**Hand-over after the visit to the regional limb service**

The service fits its own patients and pays for every repair and replacement for as long as a foot is in use. It wants an unpowered prosthetic foot, left side, for heavy and active users. Their present feet are dead at push-off, and their ankle joints keep coming back with play.

**What it must do**
- Carry a user of 166 kg, load in hand included, walking. Count a step's peak as 1.2 times body weight.
- Survive 4,480 N on the heel and, separately, on the forefoot, and pass the cyclic test of ISO 10328.
- Last three years at a million steps a year.
- Sink at least 10 mm at heel strike, and give energy back at push-off.
- Let one side of the forefoot ride over an 8 mm stone.
- Live with rain, showers and the pool.

**What it must fit**
- The leg ends in the standard adult four-screw receiver. It takes an inverted square pyramid, 16 mm across at the top and 10.5 mm tall with 15° faces, on a dome of 25 mm radius.
- Floor to the pyramid's foot: 120 mm at most.
- The cosmetic shell has room for 220 mm of length and 65 mm of width at the forefoot.
- Shoes have a 10 mm heel. The fitter can trim the angle at the receiver.
- 450 g at most, without the shell.

**Service**
Clinic staff have hand tools and a bench. Whatever wears, and whatever joins the foot to the leg, must be renewable there without scrapping the rest.

**Business**
1,500 a year, at a works cost below €250. We are a small maker of orthopaedic components. A new tool has to pay for itself within one year's run, and one fitter does final assembly.

# The design

## What a 166 kg step does to the foot

Peak load is 1.2 × 9.81 × 166 = 1,954 N. It arrives first at the heel, with the toes up about 15°, and later under the ball, with the heel up about 20°. I put x = 0 where the leg's axis meets the pyramid's foot, with x forward and heights from the floor.

At toe-off the floor bears near x = 135. The load's line then passes about 122 mm from where the spring turns up toward the leg, so the spring must take 1,954 N × 0.122 m = 238 N m. That moment sizes the foot.

## Blade or ankle joint

| Option | Under the brief's load | Result |
|---|---|---|
| Pinned ankle with rubber bumper | With the pin on the leg's axis, 60 mm up, the toe load has a lever of 105 mm; a bumper 30 mm ahead of the pin sees 1,954 × 105 / 30 = 6.8 kN each step | Pin and bumper wear, and the service pays |
| One blade, with a heel plate free from its forward root | 160 mm long and 50 mm wide, in glass laminate of 43 GPa, it needs 1,954 × 160³ / (3 × 43,000 × 12) = 5,170 mm⁴ to sink no more than 12 mm, so 10.7 mm of thickness | Thicker at the ball than both chosen leaves together, so heavier and stiffer there |
| Two leaves, the heel leaf bearing on the upper one | The heel leaf's free length ends under the bend | Chosen |

The upper leaf is J-shaped: an upright shank, a long bend, and a forefoot that tapers to the toes. An arched sole plate forks off beneath it. There is no pivot, motor, cable or hose.

The bend sets the height. From the pyramid's foot down, roughly 26 mm goes to the straight shank, 62 mm to the bend's inner radius and 8.5 mm to laminate. The sole plate, its arch and the gap above it take the rest of 105 mm.

On the bare floor the leg's axis leans back 2°. A 10 mm heel over the 146 mm between heel and ball turns the foot 3.9° forward, so the fitter trims out about 2°.

## The keel: one laminate for both leaves

Carbon would be lighter, but the cost limit points to glass. I size for continuous S-glass in epoxy: 43 GPa, 1,300 MPa in bending and 75 MPa between plies.

Where the keel leaves the adapter, about 33° down the bend, it is 44 mm wide and 9.0 mm thick. Its section modulus is 44 × 9.0² / 6 = 594 mm³, so 238 N m gives 400 MPa. Allowing for the leaf's large deflection, I estimate 430 MPa, a third of the strength. That is the allowance for three million steps.

The sole plate is about 5 mm thick at its crown. I estimate 360 MPa and 12 mm of travel at heel strike.

A 3.2 mm slot splits the forefoot from x = 62 forward, so each prong can rise alone. A prong turning 7° about x = 78 lifts its tip 84 × tan 7° = 10 mm.

## Keeping the fork from peeling

A separate sole plate would need bolts at the forefoot, or a glue line that takes all the peel. An M6 head and nut stack to about 9 mm, where both leaves together are only 7.9 mm thick. So the leaves are cured as one.

The danger moves to the root of the fork. I put it at x = 130, where the floor bears at toe-off and little bending crosses it. Behind it a 0.2 mm seam runs back to x = 86 and then opens.

Heel strike still pulls the leaves apart, so a fibre rivet stands 8 mm behind the root in each prong. I estimate a pull of 1.1 kN per rivet then, and 1.8 kN of shear at toe-off; on 10 mm diameter that is 1,100 / 78.5 = 14 MPa and 1,800 / 78.5 = 23 MPa. The heads finish flush, and a thin film covers the upper ones.

## Where the heel leaf lands

Taking the sole plate as a lever about the root, the heel load presses it up with 1,954 × 163 / 112 = 2.8 kN. Bare laminate would rub on laminate, so a polyurethane pad fills the mouth of the fork from x = 14 to 38. As load rises, the arch rolls back along the pad's flat underside, which shortens the heel spring and stiffens it.

## Holding the shank without notching it

The adapter sits in front of the shank and a backing plate behind, with two M8 bolts through plate and shank into blind threads in the adapter. At 25 N m each bolt pulls about 25 / (0.2 × 0.008) = 15.6 kN when new; how much of that the laminate's creep takes is still to be measured.

A square lower edge on the adapter would dig into the keel at each toe-off. Its lip therefore curls away at R59 against the keel's R62, then at R38, and ends in an R1.8 nose. The keel lands on it gradually. The upper bolt runs free through a 9 mm deep counterbore in the adapter, so it can flex when the shank shears in the clamp.

Steel would weigh 7.9 / 4.5 times as much as titanium. On an adapter of about 111 g that adds 84 g and takes a 400 g foot past 450 g. So the adapter is titanium.

## Pieces, at 1,500 a year

| Piece | Material | Process and what it asks |
|---|---|---|
| Keel | Melamine on the parts list; sized as S-glass in epoxy | Laid up and cured with a tool in the fork, then trimmed and drilled; the fork must open rearward |
| Rivet, 2 | As keel | Braided glass cord drawn through, fanned out, injected and cured in place |
| Wear pad | TPU | Injection moulded; flat parting face, 2° draft |
| Inner and outer film | PET | Die-cut from 0.2 mm sheet |
| Adapter | Titanium grade 2 | Head turned, the rest milled from bar |
| Backing plate | Stainless steel 316 | Milled from flat bar in two set-ups |
| M8 × 30 and M8 × 22 bolts | Stainless steel 316 | Bought, in class A4-80 |

I doubt that forging dies for the adapter would pay back in one year's run, and expect that simple moulds for keel and pad would. Neither is shown until the tools are quoted.

## Bench order and repairs

1. Cure the keel, drill it, and cure the rivets in it.
2. Slide the pad in from behind, glued to the upper leaf.
3. Lay on the two films.
4. Put the adapter in front and the plate behind; drive both bolts with threadlocker, the long one above.

Steps 2 to 4 are work for one fitter: seven pieces, with both bolts driven from behind.

The clinic can change adapter, plate and bolts with a thin-walled 13 mm socket. The pad comes out rearward once its glue is cut. A cracked keel is replaced whole.

## Check against the hand-over note

| Target | Verdict |
|---|---|
| 166 kg user | Missed with the listed materials, see below |
| 4,480 N, heel and forefoot | Missed with the listed materials; in S-glass and epoxy the keel is estimated at 610 and 760 MPa in bending, to be tested once the shear between its plies and the bolts' pull are worked out for this load; the adapter's wall is too thin even in Ti-6Al-4V, see below |
| ISO 10328 cycles, three years | Missed with the listed materials, and by the upper bolt when wet; to be tested in the right ones with the longer clamp |
| Heel sinks 10 mm | To be tested; estimate 12 mm in S-glass and epoxy |
| Energy back at push-off | To be tested; the forefoot is estimated to bend 33 mm at toe-off |
| 8 mm stone | To be tested at the prong's tip, drawn for 10 mm; missed under the ball, which stands at x = 118, where it rises only 40 × tan 7° = 5 mm. The slot must run further back, yet end ahead of the pad; whether that is enough, and what strength it costs, is still to be calculated |
| Water | Missed by the upper bolt, which needs dry clamp faces; to be tested for laminate, glue and the crevices round the bolts. The seam holds water and wants rinsing |
| Receiver | Sizes met: 16 mm, 10.5 mm, 15°, R25; grade 2 would dent, see below |
| Height 120 mm | Met as drawn: 105 mm; the longer clamp takes from the 15 mm left, see below |
| Shell 220 × 65 mm | Met: 198 mm over the bolt heads, 56 mm wide |
| 10 mm shoe heel | Met with about 2° of trim |
| 450 g | Met as drawn, by estimate: 400 g; whether the longer clamp and deeper rib fit in the 50 g left has to be worked out |
| Clinic repair | Met for adapter, plate and bolts; to be tested for the pad, whose glue line is hard to reach |
| €250 | Not costed, which must be done before release, with the right materials; glass, simple moulds and metal cut from bar serve it |

**Materials to change before release.** Our shop's list has no continuous-fibre laminate, only a plain thermoset, melamine. Without continuous glass it would not bear a wearer, so keel and rivets must be made of the laminate they are sized for. Grade 2 is our only titanium and yields near 275 MPa. The upper thread leaves a 0.9 mm wall at the rib's front, where I estimate 440 MPa in a step, and the receiver's screws would dent the pyramid. The adapter needs Ti-6Al-4V. Even that yields near 830 MPa, and 4,480 N brings the wall to about 440 × 4,480 / 1,954 = 1,009 MPa, so the rib must also be deeper ahead of the upper thread.

**Thin margins, the first two of which need more than a test.** The upper bolt's stress amplitude is estimated at 64 MPa against a limit of 71, and only with dry clamp faces. Shear between the keel's plies near the clamp is estimated to be at its limit already, with only the clamp's pressure as margin. The root depends on the rivets at heel strike.

Pool water wets the clamp, and a broken bolt or split keel drops the wearer: the shank and its clamp must be longer, with the bolts further apart, to relieve both. Whether the 15 mm left in height is enough has to be worked out for wet faces; it costs grams.

## Not yet a foot to walk on

The model below still has the short clamp, the thin wall, the short slot and the listed materials. All of these hold up release, and so do the rivets until they have passed the heel's cycles wet.

design.py (build123d, millimetres) builds the pieces and their assembly, and ends with product, the parts list, where each made piece names the folder of its shop programs. Its other words: bodies: what moves as one, the first standing still; joins: how the copies of a body hold; order: each copy with the way it comes from, and how far; show: about six seconds of the product at work; limbs: a latch, tab or flap that bends as part of its piece; carries: the load of its use; yearly: how many are made in a year; spec: the ratings, loads, sizes and flows of such a product.

FILE: design.py
"""Glass-fibre leaf-spring prosthetic foot, left side, without its cosmetic shell."""

import functools
import math

from build123d import *


# Stance. The blades are drawn on the floor; the metal pieces about the leg's axis, from the foot of the pyramid.
BUILD_HEIGHT = 105
LEAN = 2  # without the shoe's heel under it, the leg's axis leans back
LEG = Pos(0, 0, BUILD_HEIGHT) * Rot(0, -LEAN, 0)

USER_KG = 166
STEP_N = round(1.2 * 9.81 * USER_KG)

# Keel: one laminate. Its upper leaf has an upright shank, one long bend, and a forefoot that tapers to the toes; the sole plate forks off under it.
# S-glass in epoxy: 43 GPa, 1300 MPa in bending, 75 MPa between the plies.
# A step gives 360 MPa and 12 mm at the heel, and 430 MPa and 33 mm at toe-off; the ultimate test load of 4480 N gives 610 and 760 MPa.
SEAT_X = -18.5  # the shank's front face, behind the leg's axis
SHANK_TOP = -6.5
SHANK_T = 8.5
SHANK_W = 45
SHANK_TOP_W = 39.5
SHANK_TAPER_Z = -70
SHANK_CORNER_R = 9
BEND_Z = -26
BEND_R = 62
BEND_ANGLE = 82
BEND_SWELL = 1  # the back starts to bend this much lower, so the laminate is thickest in the bend
KEEL_TOP = [(66, 15), (106, 9.4), (132, 7.3), (148, 7), (166, 8.6)]  # x, z
BACK_ANGLE = 70
KEEL_UNDER = [(40, 9.8), (62, 8)]
EDGE_R = 0.6

# Fork: the leaves are one ahead of its root. Behind that a hairline seam parts them, and then an open gap.
FORK_ROOT = (130, 2.6)
FORK_SLOPE = 3.8
SEAM_X = 86
SEAM_GAP = 0.2
EASED_X = 50  # behind this each leaf has its own outline, and all its edges are eased

# Sole plate: it stands on heel and ball, and is thickest at the crown of its arch, under the wear pad
HEEL_X = -34.5
CROWN_X = 28  # from here to the fork's root its upper face is flat
SOLE_TOP = [(-38, 4.4), (-26, 3.9), (-12, 5.5), (4, 8.5)]
SOLE_TREAD = [(-38, 0.5), (-28, 0), (-12, 1.2), (4, 3.7), (20, 4.5), (37, 3.9), (60, 2.6), (90, 0.8), (118, 0), (148, 1.9), (166, 5.7)]
HEEL_INNER_R = 7
HEEL_OUTER_R = 18
HEEL_INNER_CROWN = 0.5
HEEL_OUTER_CROWN = 4
HEEL_CROWN_Y = -6
HEEL_CROWN_R = 90

# Outline from above: corners x, y and their radii
WAIST_X = 30
WAIST_W = 48
FLARE_X = 14
FLARE_R = 80
SLOT_W = 3.2
SLOT_X = 64  # centre of the slot's root
BIG_TOE = [(60, -WAIST_W / 2, 400), (110, -25.8, 380), (143, -23, 90), (161.5, -17.5, 5.5), (162, -8.8, 4), (139.5, -8.6, 5), (136.5, -SLOT_W / 2, 6)]
OUTER_TOES = [(150, SLOT_W / 2, 11), (159, 10, 6.5), (143, 24, 45), (114, 32, 90), (72, 28, 300), (44, WAIST_W / 2, 130)]

# Two braided fibre rivets, one in each prong, just behind the fork's root
# Toe-off shears each with up to 1.8 kN, 23 MPa, and heel strike pulls it with 1.1 kN, 14 MPa; either leaves the root under 40 J/m2.
RIVET_X = FORK_ROOT[0] - 8
RIVET_Y = (-13, 15.5)
RIVET_D = 10
RIVET_HEAD_D = 13
RIVET_HEAD_ANGLE = 120
RIVET_NECK_R = 1.5
RIVET_DISH_Z = (0.6, 7.2)  # the rims of the lower and the upper dish, sunk a little under the faces

# Cover film over the rivet heads
FILM_X = (80.5, 130.5)
FILM_T = 0.2

# Wear pad: polyurethane of 95 Shore A that fills the mouth of the fork. The arch rolls back onto its flat underside, which shortens the heel as the load rises.
PAD_X = (14, 38)
PAD_W = 43
PAD_CORNER_R = (8, 3)  # rear and front
PAD_DRAFT = 2

# Adapter head: adult male pyramid, faces at 15 degrees, on a dome of SR25, for a four-screw receiver
PYRAMID_W = 16
PYRAMID_H = 10.5
PYRAMID_ANGLE = 15
PYRAMID_CORNER = 0.6  # turned off each corner
PYRAMID_TOP_D = 19
PYRAMID_EDGE_R = 1
NECK_R = 2
DOME_R = 25
DOME_FLAT_D = 20
RIM_D = 36
RIM_EDGE_R = 1
RIM_Z = -9.5
RIM_BLEND_R = 4
SHELF_EDGE_R = 0.8

# Adapter body: a flange on the shank and a rib under the head
FLANGE_W = 28.6
FLANGE_T = 3.8
FLANGE_EDGE_R = 1
SEAT_ANGLE = 2  # below this the lip curls off so little that the keel lands on it early in a step, which spares the bolts
LIP_R = 59
LIP_ANGLE = 29
RUN_OUT_R = 38  # the keel rolls down this, and stays clear of the nose up to the proof load
RUN_OUT_ANGLE = 25  # on past the nose
NOSE_R = 1.8
RIB_W = 15
RIB_FRONT_R = 61
RIB_FRONT = (-3.2, -53)  # the deepest point of the rib's hollow front
RIB_FILLET = 3
HEAD_FILLET = 2.5

# Two hexagon bolts (DIN 933), M8 x 30 above and M8 x 22 below, A4-80, at 25 N m through the backing plate and the shank
BOLT_Z = (-19, -36)
BOLT_D = 8
BOLT_PITCH = 1.25
BOLT_L = (30, 22)
BOLT_AF = 13
BOLT_HEAD_H = 5.3
BOLT_HOLE = 8.4
TAP_DRILL = 6.8
TAP_PAST = 2.5  # pitches by which a bottoming tap passes each bolt's tip; the last 1.5 are its lead
LEAD_IN = 0.5
COUNTERBORE = 9  # a step shears the shank and shifts the plate with it; the upper bolt stands free so far into the adapter, and flexes
DRILL_POINT = 140
PLATE_W = 28
PLATE_H = 36
PLATE_T = 4
PLATE_CORNER_R = 6
PLATE_BEVEL = 1.2

# Where the leaves bend and how far: 26 mm at the toes from the keel, 10 more from each prong, 15 mm at the heel
KEEL_ROOT = (36, 0, 14)
KEEL_RANGE = 12
HEEL_ROOT = (18, 0, 7)
HEEL_RANGE = 17
FORK_Z = 10  # behind these roots the upper leaf lies above this, and the sole plate below
TOE_ROOT = (78, 7)
TOE_RANGE = 7

SHANK_BACK = SEAT_X - SHANK_T
PLATE_BACK = SHANK_BACK - PLATE_T
PLATE_Z = sum(BOLT_Z) / 2
THREAD_END = [PLATE_BACK + length + TAP_PAST * BOLT_PITCH for length in BOLT_L]
DRILL_END = [end + 1.5 * BOLT_PITCH for end in THREAD_END]
COUNTERBORE_END = SEAT_X + COUNTERBORE
COUNTERBORE_TIP = COUNTERBORE_END + BOLT_HOLE / 2 / math.tan(math.radians(DRILL_POINT / 2))
BACK_R = BEND_R + SHANK_T
BEND_CENTRE = (SEAT_X + BEND_R, BEND_Z)
BACK_CENTRE = (SEAT_X + BEND_R, BEND_Z - BEND_SWELL)
DOME_CENTRE_Z = -math.sqrt(DOME_R**2 - (DOME_FLAT_D / 2) ** 2)
DOME_FOOT_Z = DOME_CENTRE_Z + math.sqrt(DOME_R**2 - (RIM_D / 2) ** 2)
ROOM = 200  # larger than any piece


def on_floor(x, z):
    """A point given about the leg's axis, as x and height over the floor."""
    return Vector(x, z).rotate(Axis.Z, LEAN) + Vector(0, BUILD_HEIGHT)


def in_bend(centre, radius, angle):
    """A point of the keel's bend, so many degrees below the shank."""
    return on_floor(*centre) + Vector(-radius, 0).rotate(Axis.Z, LEAN + angle)


def tangent_at(angle):
    return Vector(0, -1).rotate(Axis.Z, LEAN + angle)


def in_fork(x, above=0):
    """A point of the flat between the leaves, in side view."""
    return Vector(x, FORK_ROOT[1] + (FORK_ROOT[0] - x) * math.tan(math.radians(FORK_SLOPE)) + above)


def on_fork(x):
    """A place on that flat, square to it."""
    return Pos(x, 0, in_fork(x).Y) * Rot(0, FORK_SLOPE, 0)


@functools.cache
def keel_top():
    """The keel's upper face from the bend to the toes, in side view."""
    start, (x0, z0), (x1, z1) = in_bend(BEND_CENTRE, BEND_R, BEND_ANGLE), *KEEL_TOP[-2:]
    return Edge.make_spline([start, *map(Vector, KEEL_TOP)], [tangent_at(BEND_ANGLE), Vector(x1 - x0, 1.6 * (z1 - z0))])


def keel_side():
    forward = Vector(1, 0).rotate(Axis.Z, -FORK_SLOPE)
    with BuildSketch(Plane.XZ) as side:
        with BuildLine():
            # Upper leaf
            for centre, radius, angle in ((BEND_CENTRE, BEND_R, BEND_ANGLE), (BACK_CENTRE, BACK_R, BACK_ANGLE)):
                upright = Line(on_floor(centre[0] - radius, SHANK_TOP), in_bend(centre, radius, 0))
                bend = JernArc(upright @ 1, upright % 1, radius, angle)
            Line(on_floor(SEAT_X, SHANK_TOP), on_floor(SHANK_BACK, SHANK_TOP))
            add(keel_top())
            Spline(bend @ 1, *KEEL_UNDER, in_fork(SEAM_X, SEAM_GAP), tangents=(bend % 1, forward))
            # Seam, sole plate and toes
            seam = Line(in_fork(SEAM_X, SEAM_GAP), in_fork(FORK_ROOT[0], SEAM_GAP))
            TangentArc(seam @ 1, FORK_ROOT, tangent=forward)
            Line(FORK_ROOT, in_fork(CROWN_X))
            Spline(*SOLE_TOP, in_fork(CROWN_X), tangents=(Vector(SOLE_TREAD[1]) - SOLE_TREAD[0], forward))
            Line(SOLE_TOP[0], SOLE_TREAD[0])
            Spline(*SOLE_TREAD)
            Line(SOLE_TREAD[-1], keel_top() @ 1)
        make_face()
    return side.sketch


def across(side):
    """A side view, drawn out wider than the foot."""
    with BuildPart() as wide:
        extrude(Pos(0, -ROOM / 2) * side, ROOM, dir=(0, 1, 0))
    return wide.part


def rear_leaves():
    """The sole plate and the upper leaf in side view, behind the narrow part of the fork."""
    with BuildSketch(Plane.XZ) as behind:
        with Locations((EASED_X, 0)):
            Rectangle(ROOM, 2 * ROOM, align=(Align.MAX, Align.CENTER))
    return (keel_side() & behind.sketch).faces().sort_by(Axis.Z)


def plan(rear):
    """A leaf from above: the split forefoot, and the corners given for its rear, from the outer side round to the inner."""
    corners = [*OUTER_TOES, *rear, *BIG_TOE]
    with BuildSketch() as outline:
        with BuildLine():
            FilletPolyline((SLOT_X, SLOT_W / 2), *[c[:2] for c in corners], (SLOT_X, -SLOT_W / 2), radius=[c[2] for c in corners])
            CenterArc((SLOT_X, 0), SLOT_W / 2, 90, 180)
        make_face()
    return outline.sketch


def keel_plan():
    half = [(WAIST_X, WAIST_W / 2, FLARE_R), (FLARE_X, SHANK_W / 2, FLARE_R), (HEEL_X, SHANK_W / 2, 1)]
    return plan(half + [(x, -y, r) for x, y, r in reversed(half)])


def sole_plan():
    y = WAIST_W / 2
    return plan([(HEEL_X + HEEL_OUTER_CROWN, y, HEEL_OUTER_R), (HEEL_X, HEEL_CROWN_Y, HEEL_CROWN_R), (HEEL_X + HEEL_INNER_CROWN, -y, HEEL_INNER_R)])


def rivet_section():
    """Half of a rivet's hole: a shank that flares into a dish at each end, and runs on out of the faces."""
    shank, head = RIVET_D / 2, RIVET_HEAD_D / 2
    dish = (head - shank) / math.tan(math.radians(RIVET_HEAD_ANGLE / 2))
    low, high = RIVET_DISH_Z
    with BuildSketch(Plane.XZ) as section:
        Polygon((0, low - 2), (head, low - 2), (head, low), (shank, low + dish), (shank, high - dish), (head, high), (head, high + 2), (0, high + 2), align=None)
        fillet(section.vertices().group_by(Axis.X)[1], RIVET_NECK_R)
    return section.sketch


@functools.cache
def rivet_hole():
    with BuildPart() as hole:
        revolve(rivet_section(), Axis.Z)
    return hole.part


def border(faces):
    """The edges round a set of adjoining faces."""
    edges = [e for f in faces for e in f.outer_wire().edges()]
    return [e for e in edges if edges.count(e) == 1]


def faces_at(leaf, points):
    """A leaf's faces at these points of its side view."""
    return list(dict.fromkeys(leaf.faces().sort_by_distance((x, -WAIST_W / 4, z))[0] for x, z, *_ in points))


def keel_front(keel):
    return faces_at(keel, [on_floor(SEAT_X, BOLT_Z[0]), in_bend(BEND_CENTRE, BEND_R, BEND_ANGLE / 2), in_bend(BEND_CENTRE, BEND_R, BEND_ANGLE + 2), KEEL_TOP[0]])


def keel_back(keel):
    return faces_at(keel, [on_floor(SHANK_BACK, SHANK_TOP - SHANK_CORNER_R), in_bend(BACK_CENTRE, BACK_R, BACK_ANGLE / 2), KEEL_UNDER[0]])


def sole_top(keel):
    return faces_at(keel, [SOLE_TOP[1], in_fork((CROWN_X + EASED_X) / 2)])


def sole_tread(keel):
    return faces_at(keel, [SOLE_TREAD[1], SOLE_TREAD[-2]])


def shank_taper():
    """The two wedges by which the shank narrows toward its top, from behind."""
    top, foot = Vector(SHANK_TOP_W / 2, SHANK_TOP), Vector(SHANK_W / 2, SHANK_TAPER_Z)
    above, below = top + (top - foot) / 20, foot - (top - foot) / 20
    with BuildSketch(Plane.YZ) as wedges:
        Polygon(below, (below.X, above.Y), above, align=None)
        mirror(about=Plane.YZ)
    return wedges.sketch


def heel():
    with BuildPart() as leaf:
        add(across(rear_leaves()[0]))
        extrude(Pos(0, 0, -1) * sole_plan(), ROOM, mode=Mode.INTERSECT)
        fillet(ShapeList(border(sole_top(leaf.part))).sort_by(Axis.X)[:-1], EDGE_R)
    return leaf.part


def upper_leaf():
    with BuildPart() as leaf:
        add(across(rear_leaves()[1]))
        extrude(keel_plan(), ROOM, mode=Mode.INTERSECT)
        extrude(LEG * shank_taper(), ROOM, both=True, mode=Mode.SUBTRACT)
        corners = leaf.faces().sort_by(Axis.Z)[-1].edges().sort_by(SortBy.LENGTH)[:2]
        fillet(corners, SHANK_CORNER_R)
        fillet(ShapeList(border(keel_back(leaf.part))).sort_by(Axis.X)[:-1], EDGE_R)
    return leaf.part


# Both leaves are laid up from plies and cured as one, with a tool in the fork; all holes are cut after the cure
@functools.cache
def make_keel():
    with BuildPart() as keel:
        add(across(keel_side() - rear_leaves()))
        extrude(Pos(0, 0, -1) * keel_plan(), ROOM, mode=Mode.INTERSECT)
        add([heel(), upper_leaf()])
        fillet(border(keel_front(keel.part)), EDGE_R)
        fillet(border(sole_tread(keel.part)), EDGE_R)
        with Locations(*[LEG * Pos(SHANK_BACK, 0, z) * Rot(0, 90, 0) for z in BOLT_Z]):
            Cylinder(BOLT_HOLE / 2, 3 * SHANK_T, mode=Mode.SUBTRACT)
        with Locations(*[(RIVET_X, y) for y in RIVET_Y]):
            add(rivet_hole(), mode=Mode.SUBTRACT)
    return keel.part


def seat_at(z):
    """Where the front of the keel lies at this height."""
    return BEND_CENTRE[0] - math.sqrt(BEND_R**2 - min(z - BEND_Z, 0) ** 2)


def seat_side(inset, top):
    """All that lies ahead of the adapter's seat and below top; inset moves the seat forward."""
    with BuildSketch(Plane.XZ) as side:
        with BuildLine():
            shank = Line((SEAT_X + inset, top), (SEAT_X + inset, BEND_Z))
            seat = JernArc(shank @ 1, shank % 1, BEND_R - inset, SEAT_ANGLE)
            lip = JernArc(seat @ 1, seat % 1, LIP_R - inset, LIP_ANGLE)
            run_out = JernArc(lip @ 1, lip % 1, RUN_OUT_R - inset, RUN_OUT_ANGLE)
            Polyline(run_out @ 1, (RIM_D, (run_out @ 1).Y), (RIM_D, top), shank @ 0)
        make_face()
    return side.sketch


def head_section():
    """The turned head: the pyramid's corners, the neck, the dome and its rim."""
    slope = math.sqrt(2) * math.tan(math.radians(PYRAMID_ANGLE))
    corner = PYRAMID_W / math.sqrt(2) - PYRAMID_CORNER
    shoulder = (PYRAMID_TOP_D / 2, PYRAMID_H - (corner - PYRAMID_TOP_D / 2) / slope)
    neck, rim = (corner - PYRAMID_H * slope, 0), (RIM_D / 2, DOME_FOOT_Z)
    with BuildSketch(Plane.XZ) as section:
        with BuildLine():
            FilletPolyline((0, PYRAMID_H), (PYRAMID_TOP_D / 2, PYRAMID_H), shoulder, neck, (DOME_FLAT_D / 2, 0), radius=[PYRAMID_EDGE_R, PYRAMID_EDGE_R, NECK_R])
            RadiusArc((DOME_FLAT_D / 2, 0), rim, DOME_R)
            Polyline(rim, (RIM_D / 2, SHANK_TOP), (0, SHANK_TOP), (0, PYRAMID_H))
        make_face()
        fillet(section.vertices().sort_by_distance(rim)[0], RIM_EDGE_R)
    return section.sketch


def pyramid_flat():
    """What is milled off one side of the pyramid."""
    slope = math.tan(math.radians(PYRAMID_ANGLE))
    top, neck = (PYRAMID_W / 2, PYRAMID_H), (PYRAMID_W / 2 - PYRAMID_H * slope, 0)
    with BuildSketch(Plane.XZ) as cut:
        Polygon((0, PYRAMID_H), top, neck, (RIM_D, 0), (RIM_D, 2 * PYRAMID_H), (0, 2 * PYRAMID_H), align=None)
        fillet(cut.vertices().sort_by_distance(top)[0], PYRAMID_EDGE_R)
        fillet(cut.vertices().sort_by_distance(neck)[0], NECK_R)
    return cut.sketch


def head():
    """Dome and pyramid: turned, with four flats milled on."""
    with BuildPart() as turned:
        revolve(head_section().rotate(Axis.Z, 180), Axis.Z)
        extrude(turned.faces().sort_by(Axis.Z)[0], SHELF_EDGE_R)
        for turn in range(0, 360, 90):
            extrude(pyramid_flat().rotate(Axis.Z, turn), PYRAMID_W, both=True, mode=Mode.SUBTRACT)
    return turned.part


def head_plan():
    """The rim, and the shelf that runs back from it to the shank."""
    with BuildSketch() as outline:
        Circle(RIM_D / 2)
        Rectangle(-SEAT_X, FLANGE_W, align=(Align.MAX, Align.CENTER))
        fillet(outline.vertices().filter_by(lambda v: SEAT_X + 1 < v.X < 0), RIM_BLEND_R)
    return outline.sketch


@functools.cache
def make_adapter():
    with BuildPart() as adapter:
        # Flange and rib, oversize at the sides
        extrude(seat_side(0, SHANK_TOP), RIM_D, both=True)
        for side in (1, -1):
            extrude(seat_side(FLANGE_T, 0).moved(Pos(0, side * RIB_W / 2)), RIM_D, dir=(0, side, 0), mode=Mode.SUBTRACT)
        flanks = adapter.faces().filter_by(Plane.XZ).filter_by_position(Axis.Y, -RIB_W, RIB_W)
        fillet([e for f in flanks for e in f.edges() if e.center().X < 0 and e.center().Z < RIM_Z], RIB_FILLET)
        with BuildSketch(Plane.XZ):
            with Locations((RIB_FRONT[0] + RIB_FRONT_R, RIB_FRONT[1])):
                Circle(RIB_FRONT_R)
        extrude(amount=ROOM, both=True, mode=Mode.SUBTRACT)
        front = adapter.faces().filter_by(GeomType.CYLINDER).sort_by(Axis.X)[-1]
        fillet(front.edges().filter_by(lambda e: 1 < abs(e.center().Y) < RIM_D - 1), RIB_FILLET)
        # Shelf over them, blended into both
        with Locations((SEAT_X, 0, RIM_Z)):
            Box(2 * RIM_D, 2 * RIM_D, SHANK_TOP - RIM_Z, align=(Align.MIN, Align.CENTER, Align.MIN))
        under = adapter.faces().filter_by(Plane.XY).filter_by_position(Axis.Z, RIM_Z - 0.1, RIM_Z + 0.1)[0]
        fillet(under.edges().filter_by(lambda e: abs(e.center().Y) < RIM_D - 1 and e.center().X < RIM_D), HEAD_FILLET)
        # Outline of rim and flange; the lip ends in a round nose
        extrude(head_plan(), -ROOM, mode=Mode.INTERSECT)
        with Locations(*[(0, side * (FLANGE_W + ROOM) / 2, BEND_Z) for side in (1, -1)]):
            Box(ROOM, ROOM, ROOM, align=(Align.CENTER, Align.CENTER, Align.MAX), mode=Mode.SUBTRACT)
        fillet(adapter.faces().sort_by(Axis.Z)[-1].edges().filter_by(lambda e: e.center().X > SEAT_X + 0.1), SHELF_EDGE_R)
        add(head())
        fillet(adapter.edges().filter_by(Axis.Y).sort_by(Axis.Z)[0], NOSE_R)
        cheeks = adapter.faces().filter_by(Plane.XZ).filter_by(lambda f: abs(f.center().Y) > RIB_W / 2 + 1)
        fillet([f.edges().filter_by(Axis.Z).sort_by(Axis.X)[1] for f in cheeks], FLANGE_EDGE_R)
        # Blind M8 threads, flat-bottomed to keep a wall to the rib's front
        for z, thread_end, drill_end in zip(BOLT_Z, THREAD_END, DRILL_END):
            lead_in = [(seat_at(z) + LEAD_IN, BOLT_D / 2), (SHANK_BACK, BOLT_D / 2 + LEAD_IN + seat_at(z) - SHANK_BACK)]
            with BuildSketch(Plane.XY.offset(z)):
                Polygon((SHANK_BACK, 0), (drill_end, 0), (drill_end, TAP_DRILL / 2), (thread_end, TAP_DRILL / 2), (thread_end, BOLT_D / 2), *lead_in, align=None)
            revolve(axis=Axis((0, 0, z), (1, 0, 0)), mode=Mode.SUBTRACT)
        # Counterbore for the upper bolt
        with BuildSketch(Plane.XY.offset(BOLT_Z[0])):
            Polygon((SHANK_BACK, 0), (COUNTERBORE_TIP, 0), (COUNTERBORE_END, BOLT_HOLE / 2), (SHANK_BACK, BOLT_HOLE / 2), align=None)
        revolve(axis=Axis((0, 0, BOLT_Z[0]), (1, 0, 0)), mode=Mode.SUBTRACT)
    return adapter.part


def plate_outline():
    with BuildSketch(Plane.YZ.offset(PLATE_BACK)) as outline:
        with Locations((0, PLATE_Z)):
            RectangleRounded(PLATE_W, PLATE_H, PLATE_CORNER_R)
    return outline.sketch


# Its seat follows the back of the shank into the bend, and its holes clear the fillets under the bolt heads
def make_backing_plate():
    with BuildPart() as plate:
        extrude(plate_outline(), PLATE_T + SHANK_T)
        chamfer(plate.faces().sort_by(Axis.X)[0].edges(), PLATE_BEVEL)
        with BuildSketch(Plane.XZ):
            with Locations(BACK_CENTRE):
                Circle(BACK_R)
                Rectangle(2 * BACK_R, BACK_R, align=(Align.CENTER, Align.MIN))
        extrude(amount=PLATE_W, both=True, mode=Mode.SUBTRACT)
        with Locations(*[Pos(PLATE_BACK, 0, z) * Rot(0, -90, 0) for z in BOLT_Z]):
            CounterSinkHole(BOLT_HOLE / 2, BOLT_HOLE / 2 + LEAD_IN, counter_sink_angle=90)
    return plate.part


def hexagon_bolt(length):
    corner, tip = BOLT_AF / math.sqrt(3), BOLT_PITCH / 2
    bevel = (corner - BOLT_AF / 2) * math.tan(math.radians(30))
    with BuildPart() as bolt:
        with BuildSketch(Plane.XZ):
            Polygon((0, -length), (BOLT_D / 2 - tip, -length), (BOLT_D / 2, tip - length), (BOLT_D / 2, 0), (BOLT_AF / 2, 0), (corner + 0.1, bevel), (corner + 0.1, BOLT_HEAD_H - bevel), (BOLT_AF / 2 - 0.1, BOLT_HEAD_H), (0, BOLT_HEAD_H), align=None)
        revolve(axis=Axis.Z)
        with BuildSketch():
            RegularPolygon(corner, 6, rotation=30)
        extrude(amount=length, both=True, mode=Mode.INTERSECT)
    return bolt.part


def make_long_bolt():
    return hexagon_bolt(BOLT_L[0])


def make_bolt():
    return hexagon_bolt(BOLT_L[1])


# A glass cord whose braid at 45 degrees takes the shear and whose straight core takes the pull; fanned out into both dishes, filled with epoxy and cured there, flush
def make_rivet():
    side = Pos(-RIVET_X, 0) * keel_side()
    with BuildPart() as rivet:
        revolve(rivet_section(), Axis.Z)
        add(across(side), mode=Mode.INTERSECT)
        with Locations((0, 0, sum(RIVET_DISH_Z) / 2)):
            Cylinder(RIVET_D / 2, RIVET_DISH_Z[1] - RIVET_DISH_Z[0])
    return rivet.part


def film_outline(side):
    """One half of the cover film from above; it stops short of the keel's eased edges."""
    with BuildSketch() as outline:
        add(keel_plan())
        offset(amount=-EDGE_R)
        with Locations((FILM_X[0], 0)):
            Rectangle(FILM_X[1] - FILM_X[0], ROOM, align=(Align.MIN, Align.MIN if side > 0 else Align.MAX), mode=Mode.INTERSECT)
    return outline.sketch


def cover_film(side):
    under, over = keel_top(), keel_top().moved(Pos(0, FILM_T))
    with BuildPart() as film:
        with BuildSketch(Plane.XZ):
            with BuildLine():
                add([under, over])
                Line(under @ 0, over @ 0)
                Line(under @ 1, over @ 1)
            make_face()
        extrude(amount=ROOM, both=True)
        extrude(film_outline(side), ROOM, mode=Mode.INTERSECT)
    return film.part


def make_inner_film():
    return cover_film(-1)


def make_outer_film():
    return cover_film(1)


def make_wear_pad():
    side = on_fork(PAD_X[0]).inverse() * rear_leaves()[1]
    with BuildPart() as pad:
        with BuildSketch() as outline:
            Rectangle(PAD_X[1] - PAD_X[0], PAD_W, align=(Align.MIN, Align.CENTER))
            for end, radius in zip((0, -1), PAD_CORNER_R):
                fillet(outline.vertices().group_by(Axis.X)[end], radius)
        extrude(amount=SHANK_T, taper=PAD_DRAFT)
        add(across(side), mode=Mode.SUBTRACT)
    return pad.part


def prong(y):
    """The toe prong on that side of the slot, bending up about its root."""
    low, high = sorted((0, math.copysign(ROOM, y)))
    return {"box": [[TOE_ROOT[0], low, -1], [ROOM, high, ROOM]], "at": [TOE_ROOT[0], y, TOE_ROOT[1]], "axis": [0, -1, 0], "range": [0, TOE_RANGE]}


if __name__ == "__main__":
    rivet = make_rivet()
    assembly = Compound(children=[
        make_keel(),  # Keel-1
        on_fork(PAD_X[0]) * make_wear_pad(),  # Wear pad-1
        *[Pos(RIVET_X, y) * rivet for y in RIVET_Y],  # Rivet
        make_inner_film(),  # Inner film-1
        make_outer_film(),  # Outer film-1
        LEG * make_adapter(),  # Adapter-1
        LEG * make_backing_plate(),  # Backing plate-1
        LEG * Pos(PLATE_BACK, 0, BOLT_Z[0]) * Rot(0, -90, 0) * make_long_bolt(),  # Long bolt-1
        LEG * Pos(PLATE_BACK, 0, BOLT_Z[1]) * Rot(0, -90, 0) * make_bolt(),  # Bolt-1
    ])

YELLOW = "#f4ec6e plastic"
FORWARD = tuple(Vector(1, 0, 0).rotate(Axis.Y, -LEAN))
BACKWARD = tuple(-Vector(FORWARD))
PAD_WAY = tuple(Vector(-1, 0, 0).rotate(Axis.Y, FORK_SLOPE))

product = {
    "name": "Glass-fibre leaf-spring prosthetic foot",
    "yearly": 1500,
    "pieces": {
        "Keel": {"folder": "keel", "material": "melamine", "finish": YELLOW},
        "Rivet": {"folder": "rivet", "material": "melamine", "finish": YELLOW},
        "Wear pad": {"folder": "wear_pad", "material": "TPU", "finish": "#ecd848 plastic"},
        "Inner film": {"folder": "inner_film", "material": "PET", "finish": "#2b2a2c plastic"},
        "Outer film": {"folder": "outer_film", "material": "PET", "finish": "#2b2a2c plastic"},
        "Adapter": {"folder": "adapter", "material": "titanium grade 2", "finish": "titanium"},  # Ti-6Al-4V, three times as strong
        "Backing plate": {"folder": "backing_plate", "material": "stainless steel 316", "finish": "stainless steel"},
        "Long bolt": {"bought": f"ISO4017 M{BOLT_D}x{BOLT_L[0]}", "material": "stainless steel 316", "finish": "stainless steel"},
        "Bolt": {"bought": f"ISO4017 M{BOLT_D}x{BOLT_L[1]}", "material": "stainless steel 316", "finish": "stainless steel"},
    },
    "bodies": {"foot": ["Keel-1"]},
    "joins": [
        ["Wear pad-1", "Keel-1", "glue"],
        ["Rivet-1", "Keel-1", "overmould"],
        ["Rivet-2", "Keel-1", "overmould"],
        ["Inner film-1", "Keel-1", "glue"],
        ["Outer film-1", "Keel-1", "glue"],
        ["Long bolt-1", "Adapter-1", "glue"],  # threadlocker
        ["Bolt-1", "Adapter-1", "glue"],
    ],
    # No motor and no pivot: each leaf bends over its whole free length
    "limbs": [
        {"name": "keel", "of": "Keel-1", "box": [[-ROOM, -ROOM, FORK_Z], [KEEL_ROOT[0], ROOM, ROOM]], "at": KEEL_ROOT, "axis": [0, 1, 0], "range": [0, KEEL_RANGE], "with": ["Adapter-1", "Backing plate-1", "Long bolt-1", "Bolt-1", "Wear pad-1"]},
        {"name": "heel", "of": "Keel-1", "box": [[-ROOM, -ROOM, -1], [HEEL_ROOT[0], ROOM, FORK_Z]], "at": HEEL_ROOT, "axis": [0, 1, 0], "range": [0, HEEL_RANGE]},
        {"name": "big toe", "of": "Keel-1", **prong(RIVET_Y[0]), "with": ["Inner film-1", "Rivet-1"]},
        {"name": "outer toes", "of": "Keel-1", **prong(RIVET_Y[1]), "with": ["Outer film-1", "Rivet-2"]},
    ],
    "carries": [{"on": ["Adapter-1"], "newtons": STEP_N}],
    "spec": {"grams": 400, "size": [None, None, BUILD_HEIGHT + PYRAMID_H]},
    "order": [
        {"put": ["Keel-1", "Rivet-1", "Rivet-2"]},  # the rivets are moulded in the keel
        {"put": ["Wear pad-1"], "from": PAD_WAY, "travel": 80},
        {"put": ["Inner film-1", "Outer film-1"], "from": [0, 0, 1], "travel": 15},
        {"put": ["Adapter-1"], "from": FORWARD, "travel": 50},
        {"put": ["Backing plate-1"], "from": BACKWARD, "travel": 25},
        {"put": ["Long bolt-1", "Bolt-1"], "from": BACKWARD, "travel": 35},
    ],
    "show": [
        {"move": {"heel": HEEL_RANGE}, "seconds": 0.9},
        {"move": {"heel": 0, "keel": KEEL_RANGE / 3}, "seconds": 0.8},
        {"move": {"keel": KEEL_RANGE, "big toe": TOE_RANGE, "outer toes": TOE_RANGE}, "seconds": 1.2},
        {"move": {"keel": 0, "big toe": 0, "outer toes": 0}, "seconds": 0.6},
        {"move": {"big toe": TOE_RANGE}, "seconds": 0.8},
        {"move": {"big toe": 0, "outer toes": TOE_RANGE}, "seconds": 1},
        {"move": {"outer toes": 0}, "seconds": 0.7},
    ],
}
